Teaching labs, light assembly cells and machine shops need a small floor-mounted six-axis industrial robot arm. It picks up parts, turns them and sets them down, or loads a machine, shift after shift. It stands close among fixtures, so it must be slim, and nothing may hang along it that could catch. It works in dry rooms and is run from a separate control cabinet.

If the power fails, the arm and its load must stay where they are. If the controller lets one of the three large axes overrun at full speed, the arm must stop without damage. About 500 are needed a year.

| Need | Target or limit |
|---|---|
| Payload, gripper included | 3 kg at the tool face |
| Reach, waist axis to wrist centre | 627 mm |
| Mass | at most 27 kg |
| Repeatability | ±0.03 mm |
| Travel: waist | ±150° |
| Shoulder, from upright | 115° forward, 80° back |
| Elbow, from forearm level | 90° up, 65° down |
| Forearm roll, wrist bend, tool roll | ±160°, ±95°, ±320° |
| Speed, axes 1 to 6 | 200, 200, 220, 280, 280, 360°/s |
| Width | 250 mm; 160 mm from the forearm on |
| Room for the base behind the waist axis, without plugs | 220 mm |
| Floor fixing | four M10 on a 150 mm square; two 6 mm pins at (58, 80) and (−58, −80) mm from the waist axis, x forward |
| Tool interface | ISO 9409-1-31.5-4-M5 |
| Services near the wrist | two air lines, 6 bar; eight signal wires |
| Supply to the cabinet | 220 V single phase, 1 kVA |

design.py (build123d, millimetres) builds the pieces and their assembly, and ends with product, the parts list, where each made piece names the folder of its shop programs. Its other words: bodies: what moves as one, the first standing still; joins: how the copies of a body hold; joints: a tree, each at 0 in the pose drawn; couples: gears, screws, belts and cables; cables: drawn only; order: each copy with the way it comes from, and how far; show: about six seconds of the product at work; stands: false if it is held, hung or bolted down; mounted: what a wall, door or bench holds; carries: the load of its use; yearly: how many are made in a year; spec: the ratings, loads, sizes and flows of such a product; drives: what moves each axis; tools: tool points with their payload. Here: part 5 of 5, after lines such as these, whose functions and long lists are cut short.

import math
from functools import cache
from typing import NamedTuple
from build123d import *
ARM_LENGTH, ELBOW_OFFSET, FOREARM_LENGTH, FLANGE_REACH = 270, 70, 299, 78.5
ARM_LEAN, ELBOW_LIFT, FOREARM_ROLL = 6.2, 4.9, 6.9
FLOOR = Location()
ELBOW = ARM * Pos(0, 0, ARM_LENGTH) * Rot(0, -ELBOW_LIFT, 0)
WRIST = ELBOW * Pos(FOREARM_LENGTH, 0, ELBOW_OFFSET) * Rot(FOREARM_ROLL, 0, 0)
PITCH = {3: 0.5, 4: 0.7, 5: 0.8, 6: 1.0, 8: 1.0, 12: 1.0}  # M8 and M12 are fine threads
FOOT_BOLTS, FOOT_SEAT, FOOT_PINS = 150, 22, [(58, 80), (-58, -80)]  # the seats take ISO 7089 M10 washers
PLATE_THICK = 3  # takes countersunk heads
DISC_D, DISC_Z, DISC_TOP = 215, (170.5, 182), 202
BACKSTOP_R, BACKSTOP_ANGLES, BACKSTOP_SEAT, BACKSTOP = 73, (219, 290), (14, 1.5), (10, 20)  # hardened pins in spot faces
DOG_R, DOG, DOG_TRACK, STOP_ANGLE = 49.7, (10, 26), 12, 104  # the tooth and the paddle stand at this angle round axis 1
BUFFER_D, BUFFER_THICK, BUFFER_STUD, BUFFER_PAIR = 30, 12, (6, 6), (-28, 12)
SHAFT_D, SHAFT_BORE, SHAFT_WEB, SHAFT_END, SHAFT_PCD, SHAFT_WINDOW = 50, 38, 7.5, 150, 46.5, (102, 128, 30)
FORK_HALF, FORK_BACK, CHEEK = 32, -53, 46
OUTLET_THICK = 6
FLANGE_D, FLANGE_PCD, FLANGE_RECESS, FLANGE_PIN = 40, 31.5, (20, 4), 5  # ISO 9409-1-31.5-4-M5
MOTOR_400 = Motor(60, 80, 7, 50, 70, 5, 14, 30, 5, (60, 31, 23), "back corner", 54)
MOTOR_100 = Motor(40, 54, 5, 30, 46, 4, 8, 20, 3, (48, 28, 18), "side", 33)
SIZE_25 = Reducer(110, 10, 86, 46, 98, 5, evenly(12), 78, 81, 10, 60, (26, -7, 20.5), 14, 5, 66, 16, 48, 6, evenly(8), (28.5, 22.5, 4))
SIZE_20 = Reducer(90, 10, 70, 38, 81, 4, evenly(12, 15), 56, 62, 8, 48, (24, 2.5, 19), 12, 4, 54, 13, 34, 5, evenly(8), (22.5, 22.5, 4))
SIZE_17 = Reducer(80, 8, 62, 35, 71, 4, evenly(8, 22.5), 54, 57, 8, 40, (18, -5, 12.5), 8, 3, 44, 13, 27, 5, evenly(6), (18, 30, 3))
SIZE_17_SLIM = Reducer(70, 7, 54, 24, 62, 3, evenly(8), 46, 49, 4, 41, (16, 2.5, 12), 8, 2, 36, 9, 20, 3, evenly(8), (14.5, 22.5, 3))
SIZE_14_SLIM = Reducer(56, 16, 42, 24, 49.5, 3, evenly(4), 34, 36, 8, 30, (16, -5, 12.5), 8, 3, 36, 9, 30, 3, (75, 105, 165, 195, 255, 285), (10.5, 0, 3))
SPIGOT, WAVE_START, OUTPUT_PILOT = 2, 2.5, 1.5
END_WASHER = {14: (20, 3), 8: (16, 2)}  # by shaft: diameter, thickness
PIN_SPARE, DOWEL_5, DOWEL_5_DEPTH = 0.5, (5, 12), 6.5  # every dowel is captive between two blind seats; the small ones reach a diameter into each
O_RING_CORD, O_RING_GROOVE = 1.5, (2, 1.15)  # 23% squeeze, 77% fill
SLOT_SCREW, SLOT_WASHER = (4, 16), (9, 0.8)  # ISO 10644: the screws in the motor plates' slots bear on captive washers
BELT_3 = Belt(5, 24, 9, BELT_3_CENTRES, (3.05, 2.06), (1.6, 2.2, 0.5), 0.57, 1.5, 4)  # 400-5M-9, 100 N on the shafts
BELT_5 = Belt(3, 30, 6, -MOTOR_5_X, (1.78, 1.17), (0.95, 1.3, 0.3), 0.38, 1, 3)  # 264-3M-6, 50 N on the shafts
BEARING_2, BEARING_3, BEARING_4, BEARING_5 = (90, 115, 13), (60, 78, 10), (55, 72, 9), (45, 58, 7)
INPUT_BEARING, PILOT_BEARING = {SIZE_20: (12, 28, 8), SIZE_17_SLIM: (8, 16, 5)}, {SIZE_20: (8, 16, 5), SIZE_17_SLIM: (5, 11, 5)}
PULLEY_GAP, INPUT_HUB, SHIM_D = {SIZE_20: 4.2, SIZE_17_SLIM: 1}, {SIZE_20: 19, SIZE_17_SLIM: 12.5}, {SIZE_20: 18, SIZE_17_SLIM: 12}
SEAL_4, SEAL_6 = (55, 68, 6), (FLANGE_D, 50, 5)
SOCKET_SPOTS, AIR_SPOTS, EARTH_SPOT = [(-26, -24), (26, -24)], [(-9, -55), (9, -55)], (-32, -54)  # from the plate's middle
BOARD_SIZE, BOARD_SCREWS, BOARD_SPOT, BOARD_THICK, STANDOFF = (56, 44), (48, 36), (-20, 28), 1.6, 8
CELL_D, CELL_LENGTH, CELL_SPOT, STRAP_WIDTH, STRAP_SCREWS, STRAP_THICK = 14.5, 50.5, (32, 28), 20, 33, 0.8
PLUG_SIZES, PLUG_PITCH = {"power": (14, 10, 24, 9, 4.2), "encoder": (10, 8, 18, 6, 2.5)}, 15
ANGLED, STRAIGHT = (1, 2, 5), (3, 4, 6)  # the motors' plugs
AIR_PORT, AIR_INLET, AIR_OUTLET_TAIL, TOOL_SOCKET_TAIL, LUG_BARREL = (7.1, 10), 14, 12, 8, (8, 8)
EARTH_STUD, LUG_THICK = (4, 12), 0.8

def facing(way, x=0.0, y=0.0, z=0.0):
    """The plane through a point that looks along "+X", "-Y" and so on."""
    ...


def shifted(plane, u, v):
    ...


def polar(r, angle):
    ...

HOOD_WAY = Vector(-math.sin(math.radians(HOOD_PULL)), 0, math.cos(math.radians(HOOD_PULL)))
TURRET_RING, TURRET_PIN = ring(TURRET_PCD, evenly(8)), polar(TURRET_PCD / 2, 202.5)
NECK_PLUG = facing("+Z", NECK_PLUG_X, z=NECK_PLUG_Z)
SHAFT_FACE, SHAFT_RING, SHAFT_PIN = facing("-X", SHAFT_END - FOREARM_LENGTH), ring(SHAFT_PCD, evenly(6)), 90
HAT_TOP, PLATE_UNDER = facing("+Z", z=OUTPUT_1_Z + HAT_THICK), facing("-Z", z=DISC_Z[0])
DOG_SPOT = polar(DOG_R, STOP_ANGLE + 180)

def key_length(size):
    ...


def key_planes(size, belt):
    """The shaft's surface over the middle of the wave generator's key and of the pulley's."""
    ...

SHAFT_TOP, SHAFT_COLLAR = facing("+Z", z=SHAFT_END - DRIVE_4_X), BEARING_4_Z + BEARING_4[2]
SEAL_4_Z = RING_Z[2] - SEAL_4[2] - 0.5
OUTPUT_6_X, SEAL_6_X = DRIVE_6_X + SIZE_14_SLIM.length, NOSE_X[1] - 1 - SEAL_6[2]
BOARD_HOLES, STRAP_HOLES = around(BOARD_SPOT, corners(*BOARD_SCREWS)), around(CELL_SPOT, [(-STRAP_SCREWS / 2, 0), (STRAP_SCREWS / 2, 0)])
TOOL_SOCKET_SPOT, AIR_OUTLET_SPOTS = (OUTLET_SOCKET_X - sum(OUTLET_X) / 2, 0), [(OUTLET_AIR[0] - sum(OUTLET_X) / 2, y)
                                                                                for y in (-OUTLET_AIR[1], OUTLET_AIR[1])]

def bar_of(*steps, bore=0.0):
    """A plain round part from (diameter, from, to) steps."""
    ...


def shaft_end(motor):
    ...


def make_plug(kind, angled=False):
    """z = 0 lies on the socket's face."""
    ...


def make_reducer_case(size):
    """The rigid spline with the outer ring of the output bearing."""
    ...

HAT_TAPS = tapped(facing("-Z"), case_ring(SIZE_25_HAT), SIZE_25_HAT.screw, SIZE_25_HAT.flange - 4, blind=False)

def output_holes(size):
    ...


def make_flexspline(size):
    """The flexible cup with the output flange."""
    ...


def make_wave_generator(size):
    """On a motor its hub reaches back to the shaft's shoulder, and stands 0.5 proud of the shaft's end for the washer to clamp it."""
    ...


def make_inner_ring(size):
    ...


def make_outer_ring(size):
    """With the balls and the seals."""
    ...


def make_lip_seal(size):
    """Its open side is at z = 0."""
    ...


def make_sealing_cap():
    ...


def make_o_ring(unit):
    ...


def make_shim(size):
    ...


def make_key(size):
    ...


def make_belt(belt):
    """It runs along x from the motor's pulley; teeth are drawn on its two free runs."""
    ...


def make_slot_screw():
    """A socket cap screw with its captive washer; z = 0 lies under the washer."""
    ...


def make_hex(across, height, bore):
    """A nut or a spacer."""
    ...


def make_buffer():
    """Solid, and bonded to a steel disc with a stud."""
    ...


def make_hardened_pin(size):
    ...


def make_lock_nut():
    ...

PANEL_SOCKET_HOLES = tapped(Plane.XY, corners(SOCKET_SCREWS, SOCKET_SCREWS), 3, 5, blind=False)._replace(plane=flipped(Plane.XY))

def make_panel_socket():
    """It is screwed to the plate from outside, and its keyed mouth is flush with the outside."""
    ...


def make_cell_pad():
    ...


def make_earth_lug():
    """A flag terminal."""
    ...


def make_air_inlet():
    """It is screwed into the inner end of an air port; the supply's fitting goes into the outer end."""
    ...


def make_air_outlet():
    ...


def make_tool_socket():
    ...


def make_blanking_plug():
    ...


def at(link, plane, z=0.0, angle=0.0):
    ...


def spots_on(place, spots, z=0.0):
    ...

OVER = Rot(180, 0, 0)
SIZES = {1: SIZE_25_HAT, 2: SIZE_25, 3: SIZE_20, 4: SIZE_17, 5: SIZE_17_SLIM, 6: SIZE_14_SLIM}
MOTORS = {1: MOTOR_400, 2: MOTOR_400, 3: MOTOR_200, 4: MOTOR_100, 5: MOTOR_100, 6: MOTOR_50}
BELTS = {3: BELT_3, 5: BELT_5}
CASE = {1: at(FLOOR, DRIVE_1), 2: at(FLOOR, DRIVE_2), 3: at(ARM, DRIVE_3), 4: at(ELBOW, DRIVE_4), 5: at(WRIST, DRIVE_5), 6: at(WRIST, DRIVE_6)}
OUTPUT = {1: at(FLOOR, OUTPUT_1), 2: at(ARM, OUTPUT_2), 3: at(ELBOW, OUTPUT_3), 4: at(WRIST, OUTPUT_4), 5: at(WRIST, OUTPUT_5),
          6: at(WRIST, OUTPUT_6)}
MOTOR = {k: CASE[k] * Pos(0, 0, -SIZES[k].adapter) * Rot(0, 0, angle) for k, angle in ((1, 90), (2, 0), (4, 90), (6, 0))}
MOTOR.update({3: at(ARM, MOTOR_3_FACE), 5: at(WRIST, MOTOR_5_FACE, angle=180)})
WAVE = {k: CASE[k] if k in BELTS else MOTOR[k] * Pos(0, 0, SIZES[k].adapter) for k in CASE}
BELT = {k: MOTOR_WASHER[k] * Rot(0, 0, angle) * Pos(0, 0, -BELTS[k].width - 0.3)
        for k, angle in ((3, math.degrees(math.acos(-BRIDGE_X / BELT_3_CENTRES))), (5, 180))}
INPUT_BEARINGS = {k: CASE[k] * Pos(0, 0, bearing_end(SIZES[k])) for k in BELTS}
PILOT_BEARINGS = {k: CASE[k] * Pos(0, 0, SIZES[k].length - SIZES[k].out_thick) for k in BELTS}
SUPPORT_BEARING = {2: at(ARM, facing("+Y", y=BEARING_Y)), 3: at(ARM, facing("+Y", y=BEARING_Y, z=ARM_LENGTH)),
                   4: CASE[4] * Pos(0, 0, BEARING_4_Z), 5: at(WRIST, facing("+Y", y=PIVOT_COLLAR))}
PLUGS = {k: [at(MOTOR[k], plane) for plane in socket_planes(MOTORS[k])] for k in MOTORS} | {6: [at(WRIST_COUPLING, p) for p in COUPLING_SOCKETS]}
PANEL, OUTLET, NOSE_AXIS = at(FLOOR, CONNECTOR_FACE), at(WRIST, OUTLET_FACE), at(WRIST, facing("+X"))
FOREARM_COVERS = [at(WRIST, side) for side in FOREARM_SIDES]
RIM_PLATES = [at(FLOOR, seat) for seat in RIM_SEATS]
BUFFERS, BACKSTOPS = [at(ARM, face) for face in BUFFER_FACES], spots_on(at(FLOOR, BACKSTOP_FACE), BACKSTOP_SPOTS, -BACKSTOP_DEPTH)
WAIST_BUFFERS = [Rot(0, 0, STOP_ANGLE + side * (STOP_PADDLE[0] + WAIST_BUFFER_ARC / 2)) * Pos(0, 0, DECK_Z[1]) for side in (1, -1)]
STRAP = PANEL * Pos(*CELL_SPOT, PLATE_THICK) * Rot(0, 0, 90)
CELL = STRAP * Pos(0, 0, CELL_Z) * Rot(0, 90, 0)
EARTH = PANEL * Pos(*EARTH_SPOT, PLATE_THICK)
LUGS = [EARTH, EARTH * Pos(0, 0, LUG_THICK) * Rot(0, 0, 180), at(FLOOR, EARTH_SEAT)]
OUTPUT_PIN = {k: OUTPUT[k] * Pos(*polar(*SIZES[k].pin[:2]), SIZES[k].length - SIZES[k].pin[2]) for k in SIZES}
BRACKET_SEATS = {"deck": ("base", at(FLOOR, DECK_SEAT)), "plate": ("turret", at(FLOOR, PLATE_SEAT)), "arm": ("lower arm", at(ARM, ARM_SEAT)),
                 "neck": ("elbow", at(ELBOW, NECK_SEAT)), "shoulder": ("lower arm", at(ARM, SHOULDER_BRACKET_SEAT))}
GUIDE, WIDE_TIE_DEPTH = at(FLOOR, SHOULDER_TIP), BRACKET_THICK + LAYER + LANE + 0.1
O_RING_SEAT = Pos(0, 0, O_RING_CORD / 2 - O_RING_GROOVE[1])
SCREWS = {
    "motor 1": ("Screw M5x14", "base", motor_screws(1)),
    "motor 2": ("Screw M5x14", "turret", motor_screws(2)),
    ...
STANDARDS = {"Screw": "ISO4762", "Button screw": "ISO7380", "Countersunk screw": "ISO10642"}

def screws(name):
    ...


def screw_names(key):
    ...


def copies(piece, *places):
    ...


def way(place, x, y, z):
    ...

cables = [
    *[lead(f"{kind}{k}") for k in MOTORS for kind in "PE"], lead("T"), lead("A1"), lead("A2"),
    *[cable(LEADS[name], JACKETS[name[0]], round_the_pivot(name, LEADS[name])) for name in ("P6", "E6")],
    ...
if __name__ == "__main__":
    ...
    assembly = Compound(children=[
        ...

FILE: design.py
        OUTPUT[2] * make_flexspline(SIZE_25),  # Reducer 25 flexspline-1
        WAVE[2] * make_wave_generator(SIZE_25),  # Reducer 25 wave generator-1
        *copies(make_o_ring(SIZE_25), CASE[1] * O_RING_SEAT, CASE[2] * O_RING_SEAT),  # O-ring 25
        CASE[3] * make_reducer_case(SIZE_20),  # Reducer 20 case-1
        OUTPUT[3] * make_flexspline(SIZE_20),  # Reducer 20 flexspline-1
        WAVE[3] * make_wave_generator(SIZE_20),  # Reducer 20 wave generator-1
        CASE[3] * O_RING_SEAT * make_o_ring(SIZE_20),  # O-ring 20-1
        CASE[4] * make_reducer_case(SIZE_17),  # Reducer 17 case-1
        OUTPUT[4] * make_flexspline(SIZE_17),  # Reducer 17 flexspline-1
        WAVE[4] * make_wave_generator(SIZE_17),  # Reducer 17 wave generator-1
        CASE[4] * O_RING_SEAT * make_o_ring(SIZE_17),  # O-ring 17-1

        CASE[5] * make_reducer_case(SIZE_17_SLIM),  # Reducer 17 slim case-1
        OUTPUT[5] * make_flexspline(SIZE_17_SLIM),  # Reducer 17 slim flexspline-1
        WAVE[5] * make_wave_generator(SIZE_17_SLIM),  # Reducer 17 slim wave generator-1
        CASE[5] * O_RING_SEAT * make_o_ring(SIZE_17_SLIM),  # O-ring 17 slim-1
        CASE[6] * make_reducer_case(SIZE_14_SLIM),  # Reducer 14 slim case-1
        OUTPUT[6] * make_flexspline(SIZE_14_SLIM),  # Reducer 14 slim flexspline-1
        WAVE[6] * make_wave_generator(SIZE_14_SLIM),  # Reducer 14 slim wave generator-1
        CASE[6] * O_RING_SEAT * make_o_ring(SIZE_14_SLIM),  # O-ring 14 slim-1
        *copies(make_o_ring(MOTOR_400), *[MOTOR[k] * OVER * O_RING_SEAT for k in (1, 2)]),  # Motor O-ring 60
        *copies(make_o_ring(MOTOR_100), *[MOTOR[k] * OVER * O_RING_SEAT for k in (4, 6)]),  # Motor O-ring 40
        SUPPORT_BEARING[2] * make_inner_ring(BEARING_2),  # Bearing 2 inner ring-1
        SUPPORT_BEARING[2] * make_outer_ring(BEARING_2),  # Bearing 2 outer ring-1
        SUPPORT_BEARING[3] * make_inner_ring(BEARING_3),  # Bearing 3 inner ring-1
        SUPPORT_BEARING[3] * make_outer_ring(BEARING_3),  # Bearing 3 outer ring-1
        SUPPORT_BEARING[4] * make_inner_ring(BEARING_4),  # Bearing 4 inner ring-1
        SUPPORT_BEARING[4] * make_outer_ring(BEARING_4),  # Bearing 4 outer ring-1
        SUPPORT_BEARING[5] * make_inner_ring(BEARING_5),  # Bearing 5 inner ring-1
        SUPPORT_BEARING[5] * make_outer_ring(BEARING_5),  # Bearing 5 outer ring-1
        INPUT_BEARINGS[3] * make_inner_ring(INPUT_BEARING[SIZE_20]),  # Input bearing 3 inner ring-1
        INPUT_BEARINGS[3] * make_outer_ring(INPUT_BEARING[SIZE_20]),  # Input bearing 3 outer ring-1
        PILOT_BEARINGS[3] * make_inner_ring(PILOT_BEARING[SIZE_20]),  # Pilot bearing 3 inner ring-1
        PILOT_BEARINGS[3] * make_outer_ring(PILOT_BEARING[SIZE_20]),  # Pilot bearing 3 outer ring-1
        CASE[3] * make_shim(SIZE_20),  # Shim 3-1
        *copies(make_key(SIZE_20), *[at(CASE[3], plane) for plane in key_planes(SIZE_20, BELT_3)]),  # Key 3
        BELT[3] * make_belt(BELT_3),  # Belt 3-1
        INPUT_BEARINGS[5] * make_inner_ring(INPUT_BEARING[SIZE_17_SLIM]),  # Input bearing 5 inner ring-1
        INPUT_BEARINGS[5] * make_outer_ring(INPUT_BEARING[SIZE_17_SLIM]),  # Input bearing 5 outer ring-1
        PILOT_BEARINGS[5] * make_inner_ring(PILOT_BEARING[SIZE_17_SLIM]),  # Pilot bearing 5 inner ring-1
        PILOT_BEARINGS[5] * make_outer_ring(PILOT_BEARING[SIZE_17_SLIM]),  # Pilot bearing 5 outer ring-1
        CASE[5] * make_shim(SIZE_17_SLIM),  # Shim 5-1
        *copies(make_key(SIZE_17_SLIM), *[at(CASE[5], plane) for plane in key_planes(SIZE_17_SLIM, BELT_5)]),  # Key 5
        BELT[5] * make_belt(BELT_5),  # Belt 5-1
        CASE[4] * Pos(0, 0, SEAL_4_Z) * make_lip_seal(SEAL_4),  # Seal 4-1
        NOSE_AXIS * Pos(0, 0, SEAL_6_X) * make_lip_seal(SEAL_6),  # Seal 6-1
        at(WRIST, facing("+X", FORK_BACK)) * make_sealing_cap(),  # Sealing cap-1
        *copies(make_buffer(), *BUFFERS),  # Stop buffer
        *copies(make_hardened_pin(BACKSTOP), *BACKSTOPS),  # Backstop pin
        at(FLOOR, shifted(HAT_TOP, *DOG_SPOT), -DOG[1]) * make_hardened_pin(DOG),  # Waist dog-1
        Pos(*TURRET_PIN, DISC_Z[1] - DOWEL_5[1] / 2) * bar_of((DOWEL_5[0], 0, DOWEL_5[1])),  # Dowel 5-1
        *copies(bar_of((4, 0, 8)), OUTPUT_PIN[1], OUTPUT_PIN[2], OUTPUT_PIN[3]),  # Dowel 4
        *copies(bar_of((3, 0, 6)), OUTPUT_PIN[4], OUTPUT_PIN[5], OUTPUT_PIN[6], at(OUTPUT[4], SHAFT_TOP) * Pos(*polar(SHAFT_PCD / 2, SHAFT_PIN), -3)),  # Dowel 3
        *copies(make_plug("power", angled=True), *[PLUGS[k][0] for k in ANGLED]),  # Angled power plug
        *copies(make_plug("encoder", angled=True), *[PLUGS[k][1] for k in ANGLED]),  # Angled encoder plug
        *copies(make_plug("power"), *[PLUGS[k][0] for k in STRAIGHT]),  # Straight power plug
        *copies(make_plug("encoder"), *[PLUGS[k][1] for k in STRAIGHT]),  # Straight encoder plug
        PANEL * Pos(*SOCKET_SPOTS[0], PLATE_THICK) * make_panel_socket(),  # Power socket-1
        PANEL * Pos(*SOCKET_SPOTS[1], PLATE_THICK) * make_panel_socket(),  # Signal socket-1
        *copies(bar_of((AIR_PORT[0], 0, AIR_PORT[1]), bore=5), *spots_on(PANEL, AIR_SPOTS)),  # Air port
        *copies(make_air_inlet(), *spots_on(PANEL, AIR_SPOTS, AIR_PORT[1])),  # Air inlet
        *copies(make_air_outlet(), *spots_on(OUTLET, AIR_OUTLET_SPOTS, OUTLET_THICK)),  # Air outlet
        OUTLET * Pos(*TOOL_SOCKET_SPOT, OUTLET_THICK) * make_tool_socket(),  # Tool socket-1
        at(ELBOW, NECK_PLUG) * make_blanking_plug(),  # Grease plug-1
        STRAP * make_cell_pad(),  # Cell pad-1
        CELL * bar_of((CELL_D, -CELL_LENGTH / 2, CELL_LENGTH / 2)),  # Encoder battery-1
        *copies(make_hex(5.5, STANDOFF, 3), *spots_on(PANEL, BOARD_HOLES, PLATE_THICK)),  # Spacer
        *copies(make_hex(5.5, 2.4, 3), *spots_on(PANEL, STRAP_HOLES, PLATE_THICK + STRAP_THICK)),  # Nut M3
        *copies(make_earth_lug(), *LUGS),  # Earth lug
        PANEL * Pos(*EARTH_SPOT) * bar_of((EARTH_STUD[0], 0, EARTH_STUD[1])),  # Earth stud-1
        EARTH * Pos(0, 0, 2 * LUG_THICK) * make_lock_nut(),  # Lock nut M4-1
        *screws("Button screw M3x6"),  # Button screw M3x6
        *screws("Button screw M3x8"),  # Button screw M3x8
        *screws("Button screw M4x10"),  # Button screw M4x10
        *screws("Button screw M5x12"),  # Button screw M5x12
        *screws("Countersunk screw M3x6"),  # Countersunk screw M3x6
        *screws("Countersunk screw M3x8"),  # Countersunk screw M3x8
        *screws("Countersunk screw M3x10"),  # Countersunk screw M3x10
        *screws("Countersunk screw M3x12"),  # Countersunk screw M3x12
        *screws("Countersunk screw M4x10"),  # Countersunk screw M4x10
        *screws("Screw M3x6"),  # Screw M3x6
        *screws("Screw M3x10"),  # Screw M3x10
        *screws("Screw M3x12"),  # Screw M3x12
        *screws("Screw M3x16"),  # Screw M3x16
        *screws("Screw M3x20"),  # Screw M3x20
        *screws("Screw M3x30"),  # Screw M3x30
        *screws("Screw M4x8"),  # Screw M4x8
        *screws("Screw M4x10"),  # Screw M4x10
        *screws("Screw M4x12"),  # Screw M4x12
        *copies(make_slot_screw(), *SCREWS["motor plate 3"][2], *SCREWS["motor plate 5"][2]),  # Screw M4x16
        *screws("Screw M4x20"),  # Screw M4x20
        *screws("Screw M4x25"),  # Screw M4x25
        *screws("Screw M5x14"),  # Screw M5x14
        *screws("Screw M5x16"),  # Screw M5x16
        *screws("Screw M5x30"),  # Screw M5x30
        *screws("Screw M6x20"),  # Screw M6x20
    ])


# ---------------------------------------------------------------- product
ORANGE = "#a94b17 paint"
WATTS = {1: 400, 2: 400, 3: 200, 4: 100, 5: 100, 6: 50}
SIZE_NAMES = {1: "25 hat", 2: "25", 3: "20", 4: "17", 5: "17 slim", 6: "14 slim"}
RATIOS = {1: 100, 2: 100, 3: 100, 4: 80, 5: 80, 6: 100}
LINKS = ["base", "turret", "lower arm", "elbow", "forearm", "wrist", "flange"]


def motor_part(k, part):
    return f"Motor {WATTS[k]} W {part}-{1 + (k in (2, 5))}"


def reducer_part(k, part):
    return f"Reducer {SIZE_NAMES[k]} {part}-1"


def motor_case(k):
    return [motor_part(k, part) for part, length in zip(("stator", "brake", "encoder"), MOTORS[k].lengths) if length]


def o_ring(k):
    return f"O-ring {SIZE_NAMES[max(k, 2)]}-{1 + (k == 2)}"


def motor_o_ring(k):
    return f"Motor O-ring {MOTORS[k].frame}-{1 + (k in (2, 6))}"


def end_washer(k):
    return f"End washer {MOTORS[k].shaft}-{1 + (k in (2, 6))}"


def input_part(k, part):
    return f"Input {part} {SIZE_NAMES[k].split()[0]}-1"


def output_dowel(k):
    return f"Dowel {SIZES[k].pin[2]}-{(k - 1) % 3 + 1}"


def plugs(k):
    form, alike = ("Angled", ANGLED) if k in ANGLED else ("Straight", STRAIGHT)
    return [f"{form} {kind} plug-{alike.index(k) + 1}" for kind in PLUG_SIZES]


def both(name, count=2):
    return [f"{name}-{n + 1}" for n in range(count)]


def made(name, material, finish, **more):
    return {name: {"folder": name.lower().replace(" ", "_"), "material": material, "finish": finish, **more}}


def bought(name, what, material, finish, grams=None, **more):
    return {name: {"bought": what, "material": material, "finish": finish, **({"grams": grams} if grams else {}), **more}}


def thread(d, z0, z1, male=True):
    return [{"male": male, "d": d, "pitch": PITCH[d], "from": [0, 0, z0], "to": [0, 0, z1]}]


pieces = {}
for name in ("Base", "Connector box", "Turret", "Lower arm", "Support plate", "Elbow housing", "Forearm", "Wrist body"):
    pieces |= made(name, "aluminium A356", ORANGE)  # the foundry heat treats them to T6 before they are milled
for name in ("Near arm cover", "Far arm cover", "Elbow cover", "Forearm cover"):
    pieces |= made(name, "ABS", "#a94b17 plastic")
for name in ("Turret plate", "Neck ring"):
    pieces |= made(name, "aluminium 6061-T6", ORANGE)
for name in ("Adapter 25", "Adapter 17", "Adapter 14", "Input housing 20", "Input housing 17", "Input pulley 3", "Motor pulley 3",
             "Input pulley 5", "Motor pulley 5", "Pulley washer 3", "Pulley washer 5", "Motor plate 3", "Motor plate 5", "Bearing ring"):
    pieces |= made(name, "aluminium 6061-T6", "aluminium")
for name in ("Forearm shaft", "Waist stop", "Trunnion 2", "Trunnion 3"):
    pieces |= made(name, "aluminium 7075-T6", "aluminium")
for name in ("Input shaft 20", "Input shaft 17", "Wrist pivot"):
    pieces |= made(name, "steel C45", "blackened steel")
for name in ("Nose ring", "Tool flange"):
    pieces |= made(name, "steel C45", "#404244 steel")
for name in ("Bottom plate", "Connector plate", "Outlet plate", "Rim plate"):
    pieces |= made(name, "aluminium 5052-H32", ORANGE)
for name in ("Cable bracket", "Cell strap"):
    pieces |= made(name, "steel DC01", "zinc steel")
pieces |= made("Harness grommet", "rubber NBR", "black rubber")  # it closes the greased room of the axis 4 loop
pieces |= made("Wrist grommet", "rubber EPDM", "black rubber")
pieces |= made("Harness guide", "acetal (POM)", "black plastic")
pieces |= made("Waist buffer", "TPU", "black plastic")
pieces |= made("Battery board", "FR4", "green")

for k, torque, grams in ((1, 1.27, (800, 290, 330, 80)), (3, 0.64, (480, 220, 320, 80)), (4, 0.32, (300, 100, 180, 40)), (6, 0.16, (260, 70, 0, 40))):
    what = f"AC servo motor {WATTS[k]} W 220 V {torque} N m, {MOTORS[k].frame} frame, shaft {MOTORS[k].shaft}x{MOTORS[k].reach} with seal"
    what += ", 17-bit absolute encoder, " + ("24 V brake" if MOTORS[k].lengths[1] else "no brake, 8000 rpm, flying leads")
    for part, finish, mass in zip(("stator", "rotor", "brake", "encoder"), ("black paint", "steel", "aluminium", "black plastic"), grams):
        more = {"threads": shaft_end(MOTORS[k]).threads()} if part == "rotor" else {}
        if mass:
            pieces |= bought(f"Motor {WATTS[k]} W {part}", what, "PBT-GF30" if part == "encoder" else "steel", finish, mass, **more)
for shaft, (d, thick) in END_WASHER.items():
    pieces |= bought(f"End washer {shaft}", f"countersunk shaft end washer {d}x{thick}", "steel", "blackened steel")
for motor in (MOTOR_400, MOTOR_100):
    pieces[f"Motor O-ring {motor.frame}"] = {"bought": f"ORING {motor.o_ring}x{O_RING_CORD}", "material": "rubber NBR"}
for k, grams in ((1, (720, 650, 130)), (2, (950, 420, 130)), (3, (620, 270, 90)), (4, (440, 190, 50)), (5, (295, 100, 65)), (6, (220, 90, 30))):
    what = f"strain wave reducer size {SIZE_NAMES[k]}, {RATIOS[k]}:1, sealed unit with crossed-roller bearing"
    what += " of 85 mm pitch circle, 258 N m running and 760 N m static tilt" * (k == 1)
    pieces |= bought(f"Reducer {SIZE_NAMES[k]} case", what, "steel", "steel", grams[0], **({"threads": HAT_TAPS.threads()} if k == 1 else {}))
    pieces |= bought(f"Reducer {SIZE_NAMES[k]} flexspline", what, "steel", "steel", grams[1], threads=output_holes(SIZES[k]).threads())
    pieces |= bought(f"Reducer {SIZE_NAMES[k]} wave generator", what, "steel", "steel", grams[2])
    pieces[o_ring(k)[:-2]] = {"bought": f"ORING {SIZES[k].o_ring}x{O_RING_CORD}", "material": "rubber NBR"}
for name, code, size, grams in (("Bearing 2", "6818-2RS C3", BEARING_2, 280), ("Bearing 3", "6812-2RS C3", BEARING_3, 105),
                                ("Bearing 4", "6811-2RS C3", BEARING_4, 83), ("Bearing 5", "6809-2RS", BEARING_5, 40),
                                ("Input bearing 3", "6001-2RS", INPUT_BEARING[SIZE_20], 22), ("Pilot bearing 3", "688-2Z", PILOT_BEARING[SIZE_20], 4),
                                ("Input bearing 5", "688-2RS", INPUT_BEARING[SIZE_17_SLIM], 4),
                                ("Pilot bearing 5", "685-2Z", PILOT_BEARING[SIZE_17_SLIM], 2)):
    for part, share in (("inner", 0.35), ("outer", 0.65)):
        pieces |= bought(f"{name} {part} ring", f"ball bearing {code} {'x'.join(map(str, size))}", "bearing steel 100Cr6", "steel",
                         round(grams * share, 1))
for k in BELTS:
    size, belt = SIZES[k], BELTS[k]
    pieces |= bought(f"Shim {k}", f"shim ring {size.bore}x{SHIM_D[size]}x{WAVE_START - SPIGOT}", "spring steel", "steel")
    pieces |= bought(f"Key {k}", f"parallel key DIN 6885 A {size.key}x{size.key}x{key_length(size)}", "steel", "steel")
    pieces |= bought(f"Belt {k}", f"timing belt HTD {2 * belt.centres + belt.teeth * belt.pitch}-{belt.pitch}M-{belt.width}, glass cord",
                     "rubber CR", "black rubber")
# The lip seals and the cap are drawn at the size of their bores; as sold they are 0.2 to 0.3 larger
for k, size in ((4, SEAL_4), (6, SEAL_6)):
    pieces |= bought(f"Seal {k}", f"radial shaft seal {'x'.join(map(str, size))}", "rubber NBR", "black rubber")
pieces |= bought("Sealing cap", "sealing cap 55x8, rubber on steel", "rubber NBR", "black rubber")
pieces |= bought("Stop buffer", f"solid polyurethane buffer {BUFFER_D}x{BUFFER_THICK}, 80 Shore A, with stud M6x6", "TPU", "#a94b17 plastic", 18,
                 threads=thread(BUFFER_STUD[0], 0, -BUFFER_STUD[1]))
for name, size, finish in (("Backstop pin", BACKSTOP, ORANGE), ("Waist dog", DOG, "steel")):
    pieces |= bought(name, f"hardened dowel pin ISO 8734 {size[0]} m6 x {size[1]}", "bearing steel 100Cr6", finish)
for form in ("Angled", "Straight"):
    for kind, rating, grams in zip(PLUG_SIZES, ("600 V 9 A", "50 V 2 A"), (6, 3)):
        what = f"keyed latching 6-pin {kind} plug, {form.lower()}, {PLUG_SIZES[kind][4]} mm pitch, {rating}"
        pieces |= bought(f"{form} {kind} plug", what, "PA6", "black plastic", grams)
pieces |= bought("Wrist coupling", "twin socket block for a keyed 6-pin power plug, 600 V 9 A, and an encoder plug", "PA6", "black plastic", 10)
pieces |= bought("Cable clamp", "cushioned cable clamp for two 3 mm leads", "PA6", "black plastic")
pieces |= bought("Power socket", "keyed push-pull panel socket, 32 pins, 250 V 10 A", "aluminium", "aluminium", 45,
                 threads=PANEL_SOCKET_HOLES.threads())
pieces |= bought("Signal socket", "keyed push-pull panel socket, 26 pins, 60 V 2 A", "aluminium", "aluminium", 40,
                 threads=PANEL_SOCKET_HOLES.threads())
pieces |= bought("Air inlet", "push-in fitting M5 with gasket, for 4 mm tube", "brass", "nickel", 5, threads=thread(5, 0, -4))
pieces |= bought("Air outlet", "bulkhead union M8x1, M5 port to barb for 4 mm tube", "brass", ORANGE, 4, threads=thread(8, 0, -OUTLET_THICK))
pieces |= bought("Tool socket", "M12 panel socket, 8 pins, 30 V 2 A, with cap", "brass", ORANGE, 20, threads=thread(12, 0, -8))
pieces |= bought("Grease plug", "screw plug M5", "brass", ORANGE, 3, threads=thread(5, 0, -6))
pieces |= bought("Encoder battery", "primary lithium cell ER14505 3.6 V in a shrink sleeve, with lead and plug", "PVC",
                 "purple plastic", 19)  # the material is the sleeve's
pieces |= bought("Cell pad", "self-adhesive EPDM foam strip 12 x 4", "foam", "black rubber")
pieces |= bought("Spacer", "hexagon spacer M3x8, tapped through", "brass", "brass", threads=thread(3, 0, STANDOFF, male=False))
for name in ("Waist tie", "Shoulder tie", "Arm tie", "Elbow tie"):
    pieces |= bought(name, "cable tie 3.6 x 140", "PA6", "black plastic", flexible=True)
pieces |= bought("Earth lug", "ring terminal M4 for the earth wire", "brass", "tin")
pieces |= {"Air port": {"bought": "STANDOFF M5x10"}, "Earth stud": {"bought": "STUD M4x12"}}
pieces |= {"Nut M3": {"bought": "ISO4032 M3"}, "Lock nut M4": {"bought": "ISO10511 M4"}}
pieces |= {f"Dowel {d}": {"bought": f"ISO2338 {d}x{length}"} for d, length in ((3, 6), (4, 8), DOWEL_5)}
for key, (name, _, _) in SCREWS.items():
    kind, size = name.rsplit(" ", 1)
    painted = kind in ("Button screw", "Countersunk screw") and "pulley" not in key and "wave" not in key
    pieces[name] = {"bought": f"{STANDARDS[kind]} {size}", "finish": ORANGE if painted else "blackened steel"}
pieces |= bought("Screw M4x16", "socket cap screw M4x16 with captive washer 9x0.8, ISO 10644", "steel", "blackened steel",
                 threads=thread(SLOT_SCREW[0], 0, SLOT_WASHER[1] - SLOT_SCREW[1]))

bodies = {
    "base": ["Base-1", "Adapter 25-1", "Waist stop-1", *both("Waist buffer")],
    "turret": ["Turret plate-1", "Turret-1", "Waist dog-1", "Dowel 5-1", "Adapter 25-2", "Bearing 2 inner ring-1", *both("Rim plate"),
               *both("Backstop pin"), "Trunnion 2-1", "Harness guide-1", "Shoulder tie-2"],
    "lower arm": ["Lower arm-1", "Support plate-1", "Near arm cover-1", "Far arm cover-1", *both("Stop buffer", len(BUFFERS)), "Bearing ring-1",
                  "Bearing 2 outer ring-1", "Bearing 3 outer ring-1"],
    "elbow": ["Elbow housing-1", "Elbow cover-1", "Neck ring-1", "Adapter 17-1", "Bearing 3 inner ring-1", "Bearing 4 outer ring-1", "Seal 4-1",
              "Trunnion 3-1", "Grease plug-1"],
    "forearm": ["Forearm-1", "Forearm shaft-1", "Harness grommet-1", "Dowel 3-4", *both("Forearm cover"), "Outlet plate-1", "Tool socket-1",
                *both("Air outlet"), "Sealing cap-1", "Bearing 4 inner ring-1", "Bearing 5 outer ring-1", "Wrist coupling-1", "Cable clamp-1"],
    "wrist": ["Wrist body-1", "Wrist pivot-1", "Wrist grommet-1", "Bearing 5 inner ring-1", "Adapter 14-1", "Nose ring-1", "Seal 6-1"],
    "flange": ["Tool flange-1"],
}
for k in MOTORS:
    bodies[LINKS[k - 1]] += [*motor_case(k), reducer_part(k, "case"), o_ring(k)]
    bodies["forearm" if k == 6 else LINKS[k - 1]] += plugs(k)
    bodies[LINKS[k]] += [reducer_part(k, "flexspline"), output_dowel(k)]
    bodies[f"rotor {k}"] = [motor_part(k, "rotor")]
    if k in BELTS:
        bodies[LINKS[k - 1]] += [f"Motor plate {k}-1", f"Belt {k}-1", input_part(k, "housing"), f"Input bearing {k} outer ring-1"]
        bodies[LINKS[k]].append(f"Pilot bearing {k} outer ring-1")
        bodies[f"rotor {k}"] += [f"Motor pulley {k}-1", f"Pulley washer {k}-2"]
        bodies[f"input {k}"] = [input_part(k, "shaft"), f"Input pulley {k}-1", f"Pulley washer {k}-1", *both(f"Key {k}"), f"Shim {k}-1",
                                f"Input bearing {k} inner ring-1", f"Pilot bearing {k} inner ring-1"]
    else:
        bodies[LINKS[k - 1]].append(motor_o_ring(k))
        bodies[f"rotor {k}"].append(end_washer(k))
    bodies[f"input {k}" if k in BELTS else f"rotor {k}"].append(reducer_part(k, "wave generator"))
TIED = dict(zip(BRACKET_SEATS, zip(both("Cable bracket", 5), [*both("Waist tie"), "Arm tie-1", "Elbow tie-1", "Shoulder tie-1"])))
for key, names in TIED.items():
    bodies[BRACKET_SEATS[key][0]] += names
for key, (_, body, _) in SCREWS.items():
    bodies[body] += screw_names(key)

joins = [[a, b, "press"] for a, b in [
    ("Seal 4-1", "Neck ring-1"), ("Seal 6-1", "Nose ring-1"), ("Sealing cap-1", "Forearm-1"),
    ("Harness grommet-1", "Forearm shaft-1"), ("Wrist grommet-1", "Wrist pivot-1"),
    *[(name, "Connector plate-1") for name in (*both("Air port"), "Earth stud-1")],  # self-clinching
    ("Waist dog-1", "Turret plate-1"), *[(pin, "Turret-1") for pin in both("Backstop pin")],
    # The dowels are m6 in H7, a light drive fit, and the mating part's blind hole or slot keeps them in.
    ("Dowel 5-1", "Turret plate-1"), ("Dowel 3-4", "Forearm shaft-1"), *[(output_dowel(k), reducer_part(k, "flexspline")) for k in SIZES],
    ("Trunnion 2-1", "Turret-1"), ("Trunnion 3-1", "Elbow housing-1"),
    ("Bearing 2 inner ring-1", "Trunnion 2-1"), ("Bearing 3 inner ring-1", "Trunnion 3-1"),
    ("Bearing 4 inner ring-1", "Forearm shaft-1"), ("Bearing 5 inner ring-1", "Wrist pivot-1"),
    *[(f"{which} bearing {k} inner ring-1", input_part(k, "shaft")) for k in BELTS for which in ("Input", "Pilot")],
    # The plugs latch; the latches are not drawn
    *[(plug, "Wrist coupling-1" if k == 6 else motor_part(k, "encoder")) for k in MOTORS for plug in plugs(k)],
]]
joins += [["Cell pad-1", "Connector plate-1", "glue"], *[[buffer, "Base-1", "glue"] for buffer in both("Waist buffer")]]
joins += [[f"Input bearing {k} outer ring-1", input_part(k, "housing"), "glue"] for k in BELTS]
joins += [[tie, holder, "tie"] for holder, tie in (*TIED.values(), ("Harness guide-1", "Shoulder tie-2"))]

# Travel from the upright pose, the angle at which the axis is drawn, speed, and rated and peak torque. The torques lie within the reducer's
# rating (slim size 17 at 80:1: 15 and 29 N m; slim size 14 at 100:1: 5.4 and 19 N m) and within what the motor gives at 75% efficiency.
# The controller keeps every range; axes 1 to 3 also have buffered stops just beyond.
# Axis 6 has no brake: without power its shorted windings and the reducer, which takes about 3 N m to turn backwards, hold the tool.
AXES = {
    1: ((-167, 167), 0, 230, 67, 157),
    2: ((-90, 130), ARM_LEAN, 230, 67, 157),
    3: ((-70, 105), ELBOW_LIFT, 250, 40, 82),
    4: ((-180, 180), FOREARM_ROLL, 320, 19, 43),
    5: ((-110, 110), 0, 320, 7.8, 23),
    6: ((-360, 360), 0, 420, 5.4, 18),
}
joints, couples, drives = [], [], []
for k, (travel, drawn, speed, rated, peak) in AXES.items():
    axis = list(way(CASE[k], 0, 0, -1 if k in (2, 3) else 1))
    hinge = {"type": "hinge", "on": LINKS[k - 1], "axis": axis}
    joints.append({"name": f"axis {k}", **hinge, "moves": LINKS[k], "at": list((CASE[k] * Pos(0, 0, SIZES[k].length - 6)).position),
                   "range": [round(end - drawn, 1) for end in travel]})
    joints.append({"name": f"motor {k}", **hinge, "moves": f"rotor {k}", "at": list((MOTOR[k] * Pos(0, 0, -4)).position)})
    couples.append({"follows": f"input {k}" if k in BELTS else f"motor {k}", "drive": f"axis {k}", "ratio": -RATIOS[k],
                    "between": [reducer_part(k, "wave generator"), reducer_part(k, "flexspline")], "unit": True})
    if k in BELTS:
        joints.append({"name": f"input {k}", **hinge, "moves": f"input {k}", "at": list(INPUT_BEARINGS[k].position)})
        couples.append({"follows": f"motor {k}", "drive": f"input {k}", "between": [f"Motor pulley {k}-1", f"Input pulley {k}-1"],
                        "belt": f"Belt {k}-1"})
    drives.append({"joint": f"axis {k}", "by": [motor_part(k, "stator"), motor_part(k, "rotor")], "rated": rated, "peak": peak, "speed": speed,
                   "brake": bool(MOTORS[k].lengths[1])})


def put(names, place=FLOOR, side=(0, 0, 1), travel=60):
    return {"put": [names] if isinstance(names, str) else list(names), "from": list(way(place, *side)), "travel": travel}


def screw_in(*keys):
    """One step for each set of screws and each way that they point."""
    steps = {}
    for key in keys:
        for name, place in zip(screw_names(key), SCREWS[key][2]):
            steps.setdefault((key, *(round(v, 3) + 0 for v in way(place, 0, 0, 1))),
                             put([], place, travel=int(SCREWS[key][0].split("x")[-1]) + 8))["put"].append(name)
    return list(steps.values())


def group(name, *steps):
    return {"group": name, "steps": list(steps)}


BACK = (0, 0, -1)


def rings(name, n=1):
    return [f"{name} inner ring-{n}", f"{name} outer ring-{n}"]


def motor_whole(k):
    return {"put": [*motor_case(k), motor_part(k, "rotor")]}


def reducer_whole(k):
    return group(f"reducer {k}", {"put": [reducer_part(k, "case"), reducer_part(k, "flexspline")]}, put(output_dowel(k), CASE[k], travel=10))


def plug_in(k):
    return put(plugs(k), PLUGS[k][0], travel=PLUG_SIZES["power"][3] + 2)


def direct_motor(k, adapter_name):
    """The motor is built up with its adapter and wave generator, and goes in before the reducer."""
    return [
        group(f"motor {k}", motor_whole(k), put(motor_o_ring(k), CASE[k], travel=35), put(adapter_name, CASE[k]), *screw_in(f"motor {k}"),
              put(reducer_part(k, "wave generator"), CASE[k], travel=35), put(end_washer(k), CASE[k], travel=10), *screw_in(f"wave {k}"),
              put(o_ring(k), CASE[k], travel=30)),
        put(f"@motor {k}", CASE[k], travel=220),
    ]


def direct_drive(k, adapter_name):
    return [*direct_motor(k, adapter_name), reducer_whole(k), put(f"@reducer {k}", CASE[k], travel=110), *screw_in(f"case {k}")]


def belt_drive(k):
    return [
        group(f"shaft {k}", {"put": [input_part(k, "shaft")]}, put(rings(f"Pilot bearing {k}"), CASE[k], travel=10),
              put(f"Key {k}-1", CASE[k], (1, 0, 0), 6), put(reducer_part(k, "wave generator"), CASE[k], BACK, 50), put(f"Shim {k}-1", CASE[k], BACK, 35),
              put(rings(f"Input bearing {k}"), CASE[k], BACK, 35), put(f"Key {k}-2", CASE[k], (1, 0, 0), 6)),
        group(f"input {k}", {"put": [input_part(k, "housing")]}, put(o_ring(k), CASE[k], travel=10), put(f"@shaft {k}", CASE[k], travel=35)),
        reducer_whole(k), put(f"@reducer {k}", CASE[k], BACK, 70),
        put(f"@input {k}", CASE[k], BACK, 60),
        *screw_in(f"case {k}"),
        put(f"Input pulley {k}-1", CASE[k], BACK, 25),
    ]


def belt_motor(k):
    """The belt slides on from the side before the pulleys get their outer flanges; then it is tensioned and the motor plate is tightened."""
    return [
        group(f"motor {k}", motor_whole(k), put(f"Motor plate {k}-1", MOTOR[k], travel=35), *screw_in(f"motor {k}"),
              put(f"Motor pulley {k}-1", MOTOR[k], travel=35)),
        put(f"@motor {k}", MOTOR[k], travel=130),
        *screw_in(f"motor plate {k}"),
        put(f"Belt {k}-1", MOTOR[k], travel=15), put(both(f"Pulley washer {k}"), MOTOR[k], travel=10),
        *screw_in(f"input pulley {k}", f"motor pulley {k}"),
        plug_in(k),
    ]


def bracket_on(key, travel=15, path=None):
    bracket, tie = TIED[key]
    return [{"put": [bracket], "path": path} if path else put(bracket, BRACKET_SEATS[key][1], travel=travel),
            *screw_in(f"bracket {key}"), {"put": [tie], "in_place": "tied"}]


NEAR, FAR = (0, -1, 0), (0, 1, 0)
# The harness has no step: it is threaded as each link goes on, before that link's plugs, tie and grommet
order = [
    {"put": ["Base-1"]}, *bracket_on("deck", path=[[0, 0, 1], [0, -18, 0], [0, 0, -45], [-120, 0, 0]]),
    put("Earth lug-3", LUGS[2], travel=10), *screw_in("earth"),
    *[{"put": [name], "path": [list(way(place, -8, 0, 1)), [0, 0, 50]]} for name, place in zip(both("Waist buffer"), WAIST_BUFFERS)],
    *direct_motor(1, "Adapter 25-1"), plug_in(1),
    # The turret is built on reducer 1 at the bench, where its screws are free from below, and is lowered into the base with it.
    reducer_whole(1),
    group("turret plate", {"put": ["Turret plate-1"]}, put(["Waist dog-1", "Dowel 5-1"], travel=35)),
    group("waist", {"put": ["@reducer 1"]}, put("Waist stop-1"), put("@turret plate"), *screw_in("output 1"), *bracket_on("plate"),
          put("Turret-1"), *screw_in("turret")),
    put("@waist"), *screw_in("case 1"),
    *[put(name, place, travel=10) for name, place in zip(both("Rim plate"), RIM_PLATES)], *screw_in("rim plates"),
    put("Trunnion 2-1", side=FAR, travel=25), put(rings("Bearing 2"), side=FAR, travel=20), put(both("Backstop pin"), side=NEAR, travel=20),
    *direct_drive(2, "Adapter 25-2"), plug_in(2),
    put("Harness guide-1", GUIDE), *screw_in("guide"), {"put": ["Shoulder tie-2"], "in_place": "tied"},
    group("arm", {"put": ["Lower arm-1"]}, *[put(name, place, travel=10) for name, place in zip(both("Stop buffer", len(BUFFERS)), BUFFERS)]),
    put("@arm", side=NEAR, travel=130), *screw_in("output 2"),
    *belt_drive(3), *belt_motor(3),
    group("housing", {"put": ["Elbow housing-1"]}, put("Trunnion 3-1", side=FAR, travel=20), put(rings("Bearing 3"), side=FAR, travel=20)),
    put("@housing", side=FAR, travel=130), *screw_in("output 3"),
    put("Support plate-1", side=FAR), put("Bearing ring-1", side=FAR), *screw_in("support", "bearing ring"),
    *bracket_on("shoulder", 30), *bracket_on("arm", 30),
    *direct_drive(4, "Adapter 17-1"), *bracket_on("neck"), plug_in(4),
    group("shaft 4", {"put": ["Forearm shaft-1"]}, put(rings("Bearing 4"), CASE[4], BACK, 60)),
    put("@shaft 4", CASE[4], travel=70), *screw_in("output 4"),
    group("neck ring", {"put": ["Neck ring-1"]}, put("Seal 4-1", CASE[4], travel=10)),
    put("@neck ring", CASE[4], travel=30), *screw_in("neck"), put("Grease plug-1", ELBOW, travel=12),
    put(["Harness grommet-1", "Dowel 3-4"], CASE[4], travel=15), put("Forearm-1", CASE[4], travel=20), *screw_in("forearm"),
    put("Sealing cap-1", CASE[4], travel=110),
    put("Wrist body-1", CASE[6], travel=100),
    *belt_drive(5), *screw_in("output 5"),
    group("pivot", {"put": ["Wrist pivot-1"]}, put(rings("Bearing 5"), WRIST, FAR, 15)), put("@pivot", WRIST, FAR, 45), *screw_in("pivot"),
    *belt_motor(5),
    *direct_drive(6, "Adapter 14-1"),
    put(["Wrist grommet-1", "Wrist coupling-1", "Cable clamp-1"], WRIST, FAR, 35), *screw_in("coupling", "clamp"), plug_in(6),
    put("Tool flange-1", CASE[6], travel=10), *screw_in("output 6"),
    group("nose", {"put": ["Nose ring-1"]}, put("Seal 6-1", CASE[6], BACK, 25)), put("@nose", CASE[6], travel=30), *screw_in("nose"),
    group("outlet", {"put": ["Outlet plate-1"]}, put(["Tool socket-1", *both("Air outlet")], OUTLET, travel=15)),
    put("@outlet", OUTLET, travel=15), *screw_in("outlet"),
    put("Connector box-1", side=(-1, 0, 0), travel=20), *screw_in("box"),

    group("panel", {"put": ["Connector plate-1"]}, put([*both("Air port"), "Earth stud-1"], PANEL, BACK, 15),
          put(["Power socket-1", "Signal socket-1", *both("Air inlet")], PANEL, travel=10), *screw_in("sockets"),
          put(both("Spacer", 4), PANEL, travel=10), *screw_in("spacers"), put("Battery board-1", PANEL, travel=10), *screw_in("board"),
          put("Cell pad-1", PANEL, travel=10), put("Encoder battery-1", PANEL, travel=20), put("Cell strap-1", PANEL, travel=20), *screw_in("strap"),
          put([*both("Nut M3"), "Earth lug-1"], PANEL, travel=12), put("Earth lug-2", PANEL, travel=12), put("Lock nut M4-1", PANEL, travel=12)),
    put("@panel", PANEL, BACK, 30), *screw_in("panel"),
    put("Bottom plate-1", side=BACK, travel=10), *screw_in("bottom"),
    put("Near arm cover-1", side=NEAR, travel=25), put("Far arm cover-1", side=FAR, travel=25), *screw_in("arm covers"),
    put("Elbow cover-1", ELBOW, tuple(HOOD_WAY), 130), *screw_in("hood top", "hood tail"),
    *[put(name, place, travel=12) for name, place in zip(both("Forearm cover"), FOREARM_COVERS)], *screw_in("forearm covers"),
]

product = {
    "name": "Six-axis industrial robot arm, 3 kg",
    "yearly": 500,
    "pieces": pieces,
    "bodies": bodies,
    "joins": joins,
    "joints": joints,
    "couples": couples,
    "drives": drives,
    "tools": [{"on": "Tool flange-1", "at": list((NOSE_AXIS * Pos(0, 0, FLANGE_REACH)).position), "payload_kg": 3}],
    "cables": cables,
    "order": order,
    "show": [
        {"move": {"axis 1": -85, "axis 2": 35, "axis 3": -15, "axis 4": -FOREARM_ROLL, "axis 5": 38}, "seconds": 1.2},
        {"move": {"axis 2": 55, "axis 3": -12, "axis 5": 22, "axis 6": 90}, "seconds": 0.6},
        {"move": {"axis 2": 10, "axis 3": 15, "axis 5": 80}, "seconds": 0.7},
        {"move": {"axis 1": 85, "axis 2": -15, "axis 3": 30, "axis 4": 100, "axis 5": -50, "axis 6": -90}, "seconds": 1.4},
        {"move": {"axis 2": 50, "axis 3": -10, "axis 4": -FOREARM_ROLL, "axis 5": 29, "axis 6": -270}, "seconds": 1.1},
        {"move": {f"axis {k}": 0 for k in AXES}, "seconds": 1.2},
    ],
    "stands": False,
    "mounted": ["Base-1"],
    "carries": [{"on": ["Tool flange-1"], "newtons": 30}],
    "spec": {
        "grams": 27000, "volts": 220, "watts": 1000,  # the supply is the cabinet's
        "mates": [["Tool flange-1", f"PCD {FLANGE_PCD}"], ["Base-1", f"holes {FOOT_BOLTS}"]],
        "loads": [{"joint": f"axis {k}", "newton_metres": peak} for k, (*_, peak) in AXES.items()],
    },
}
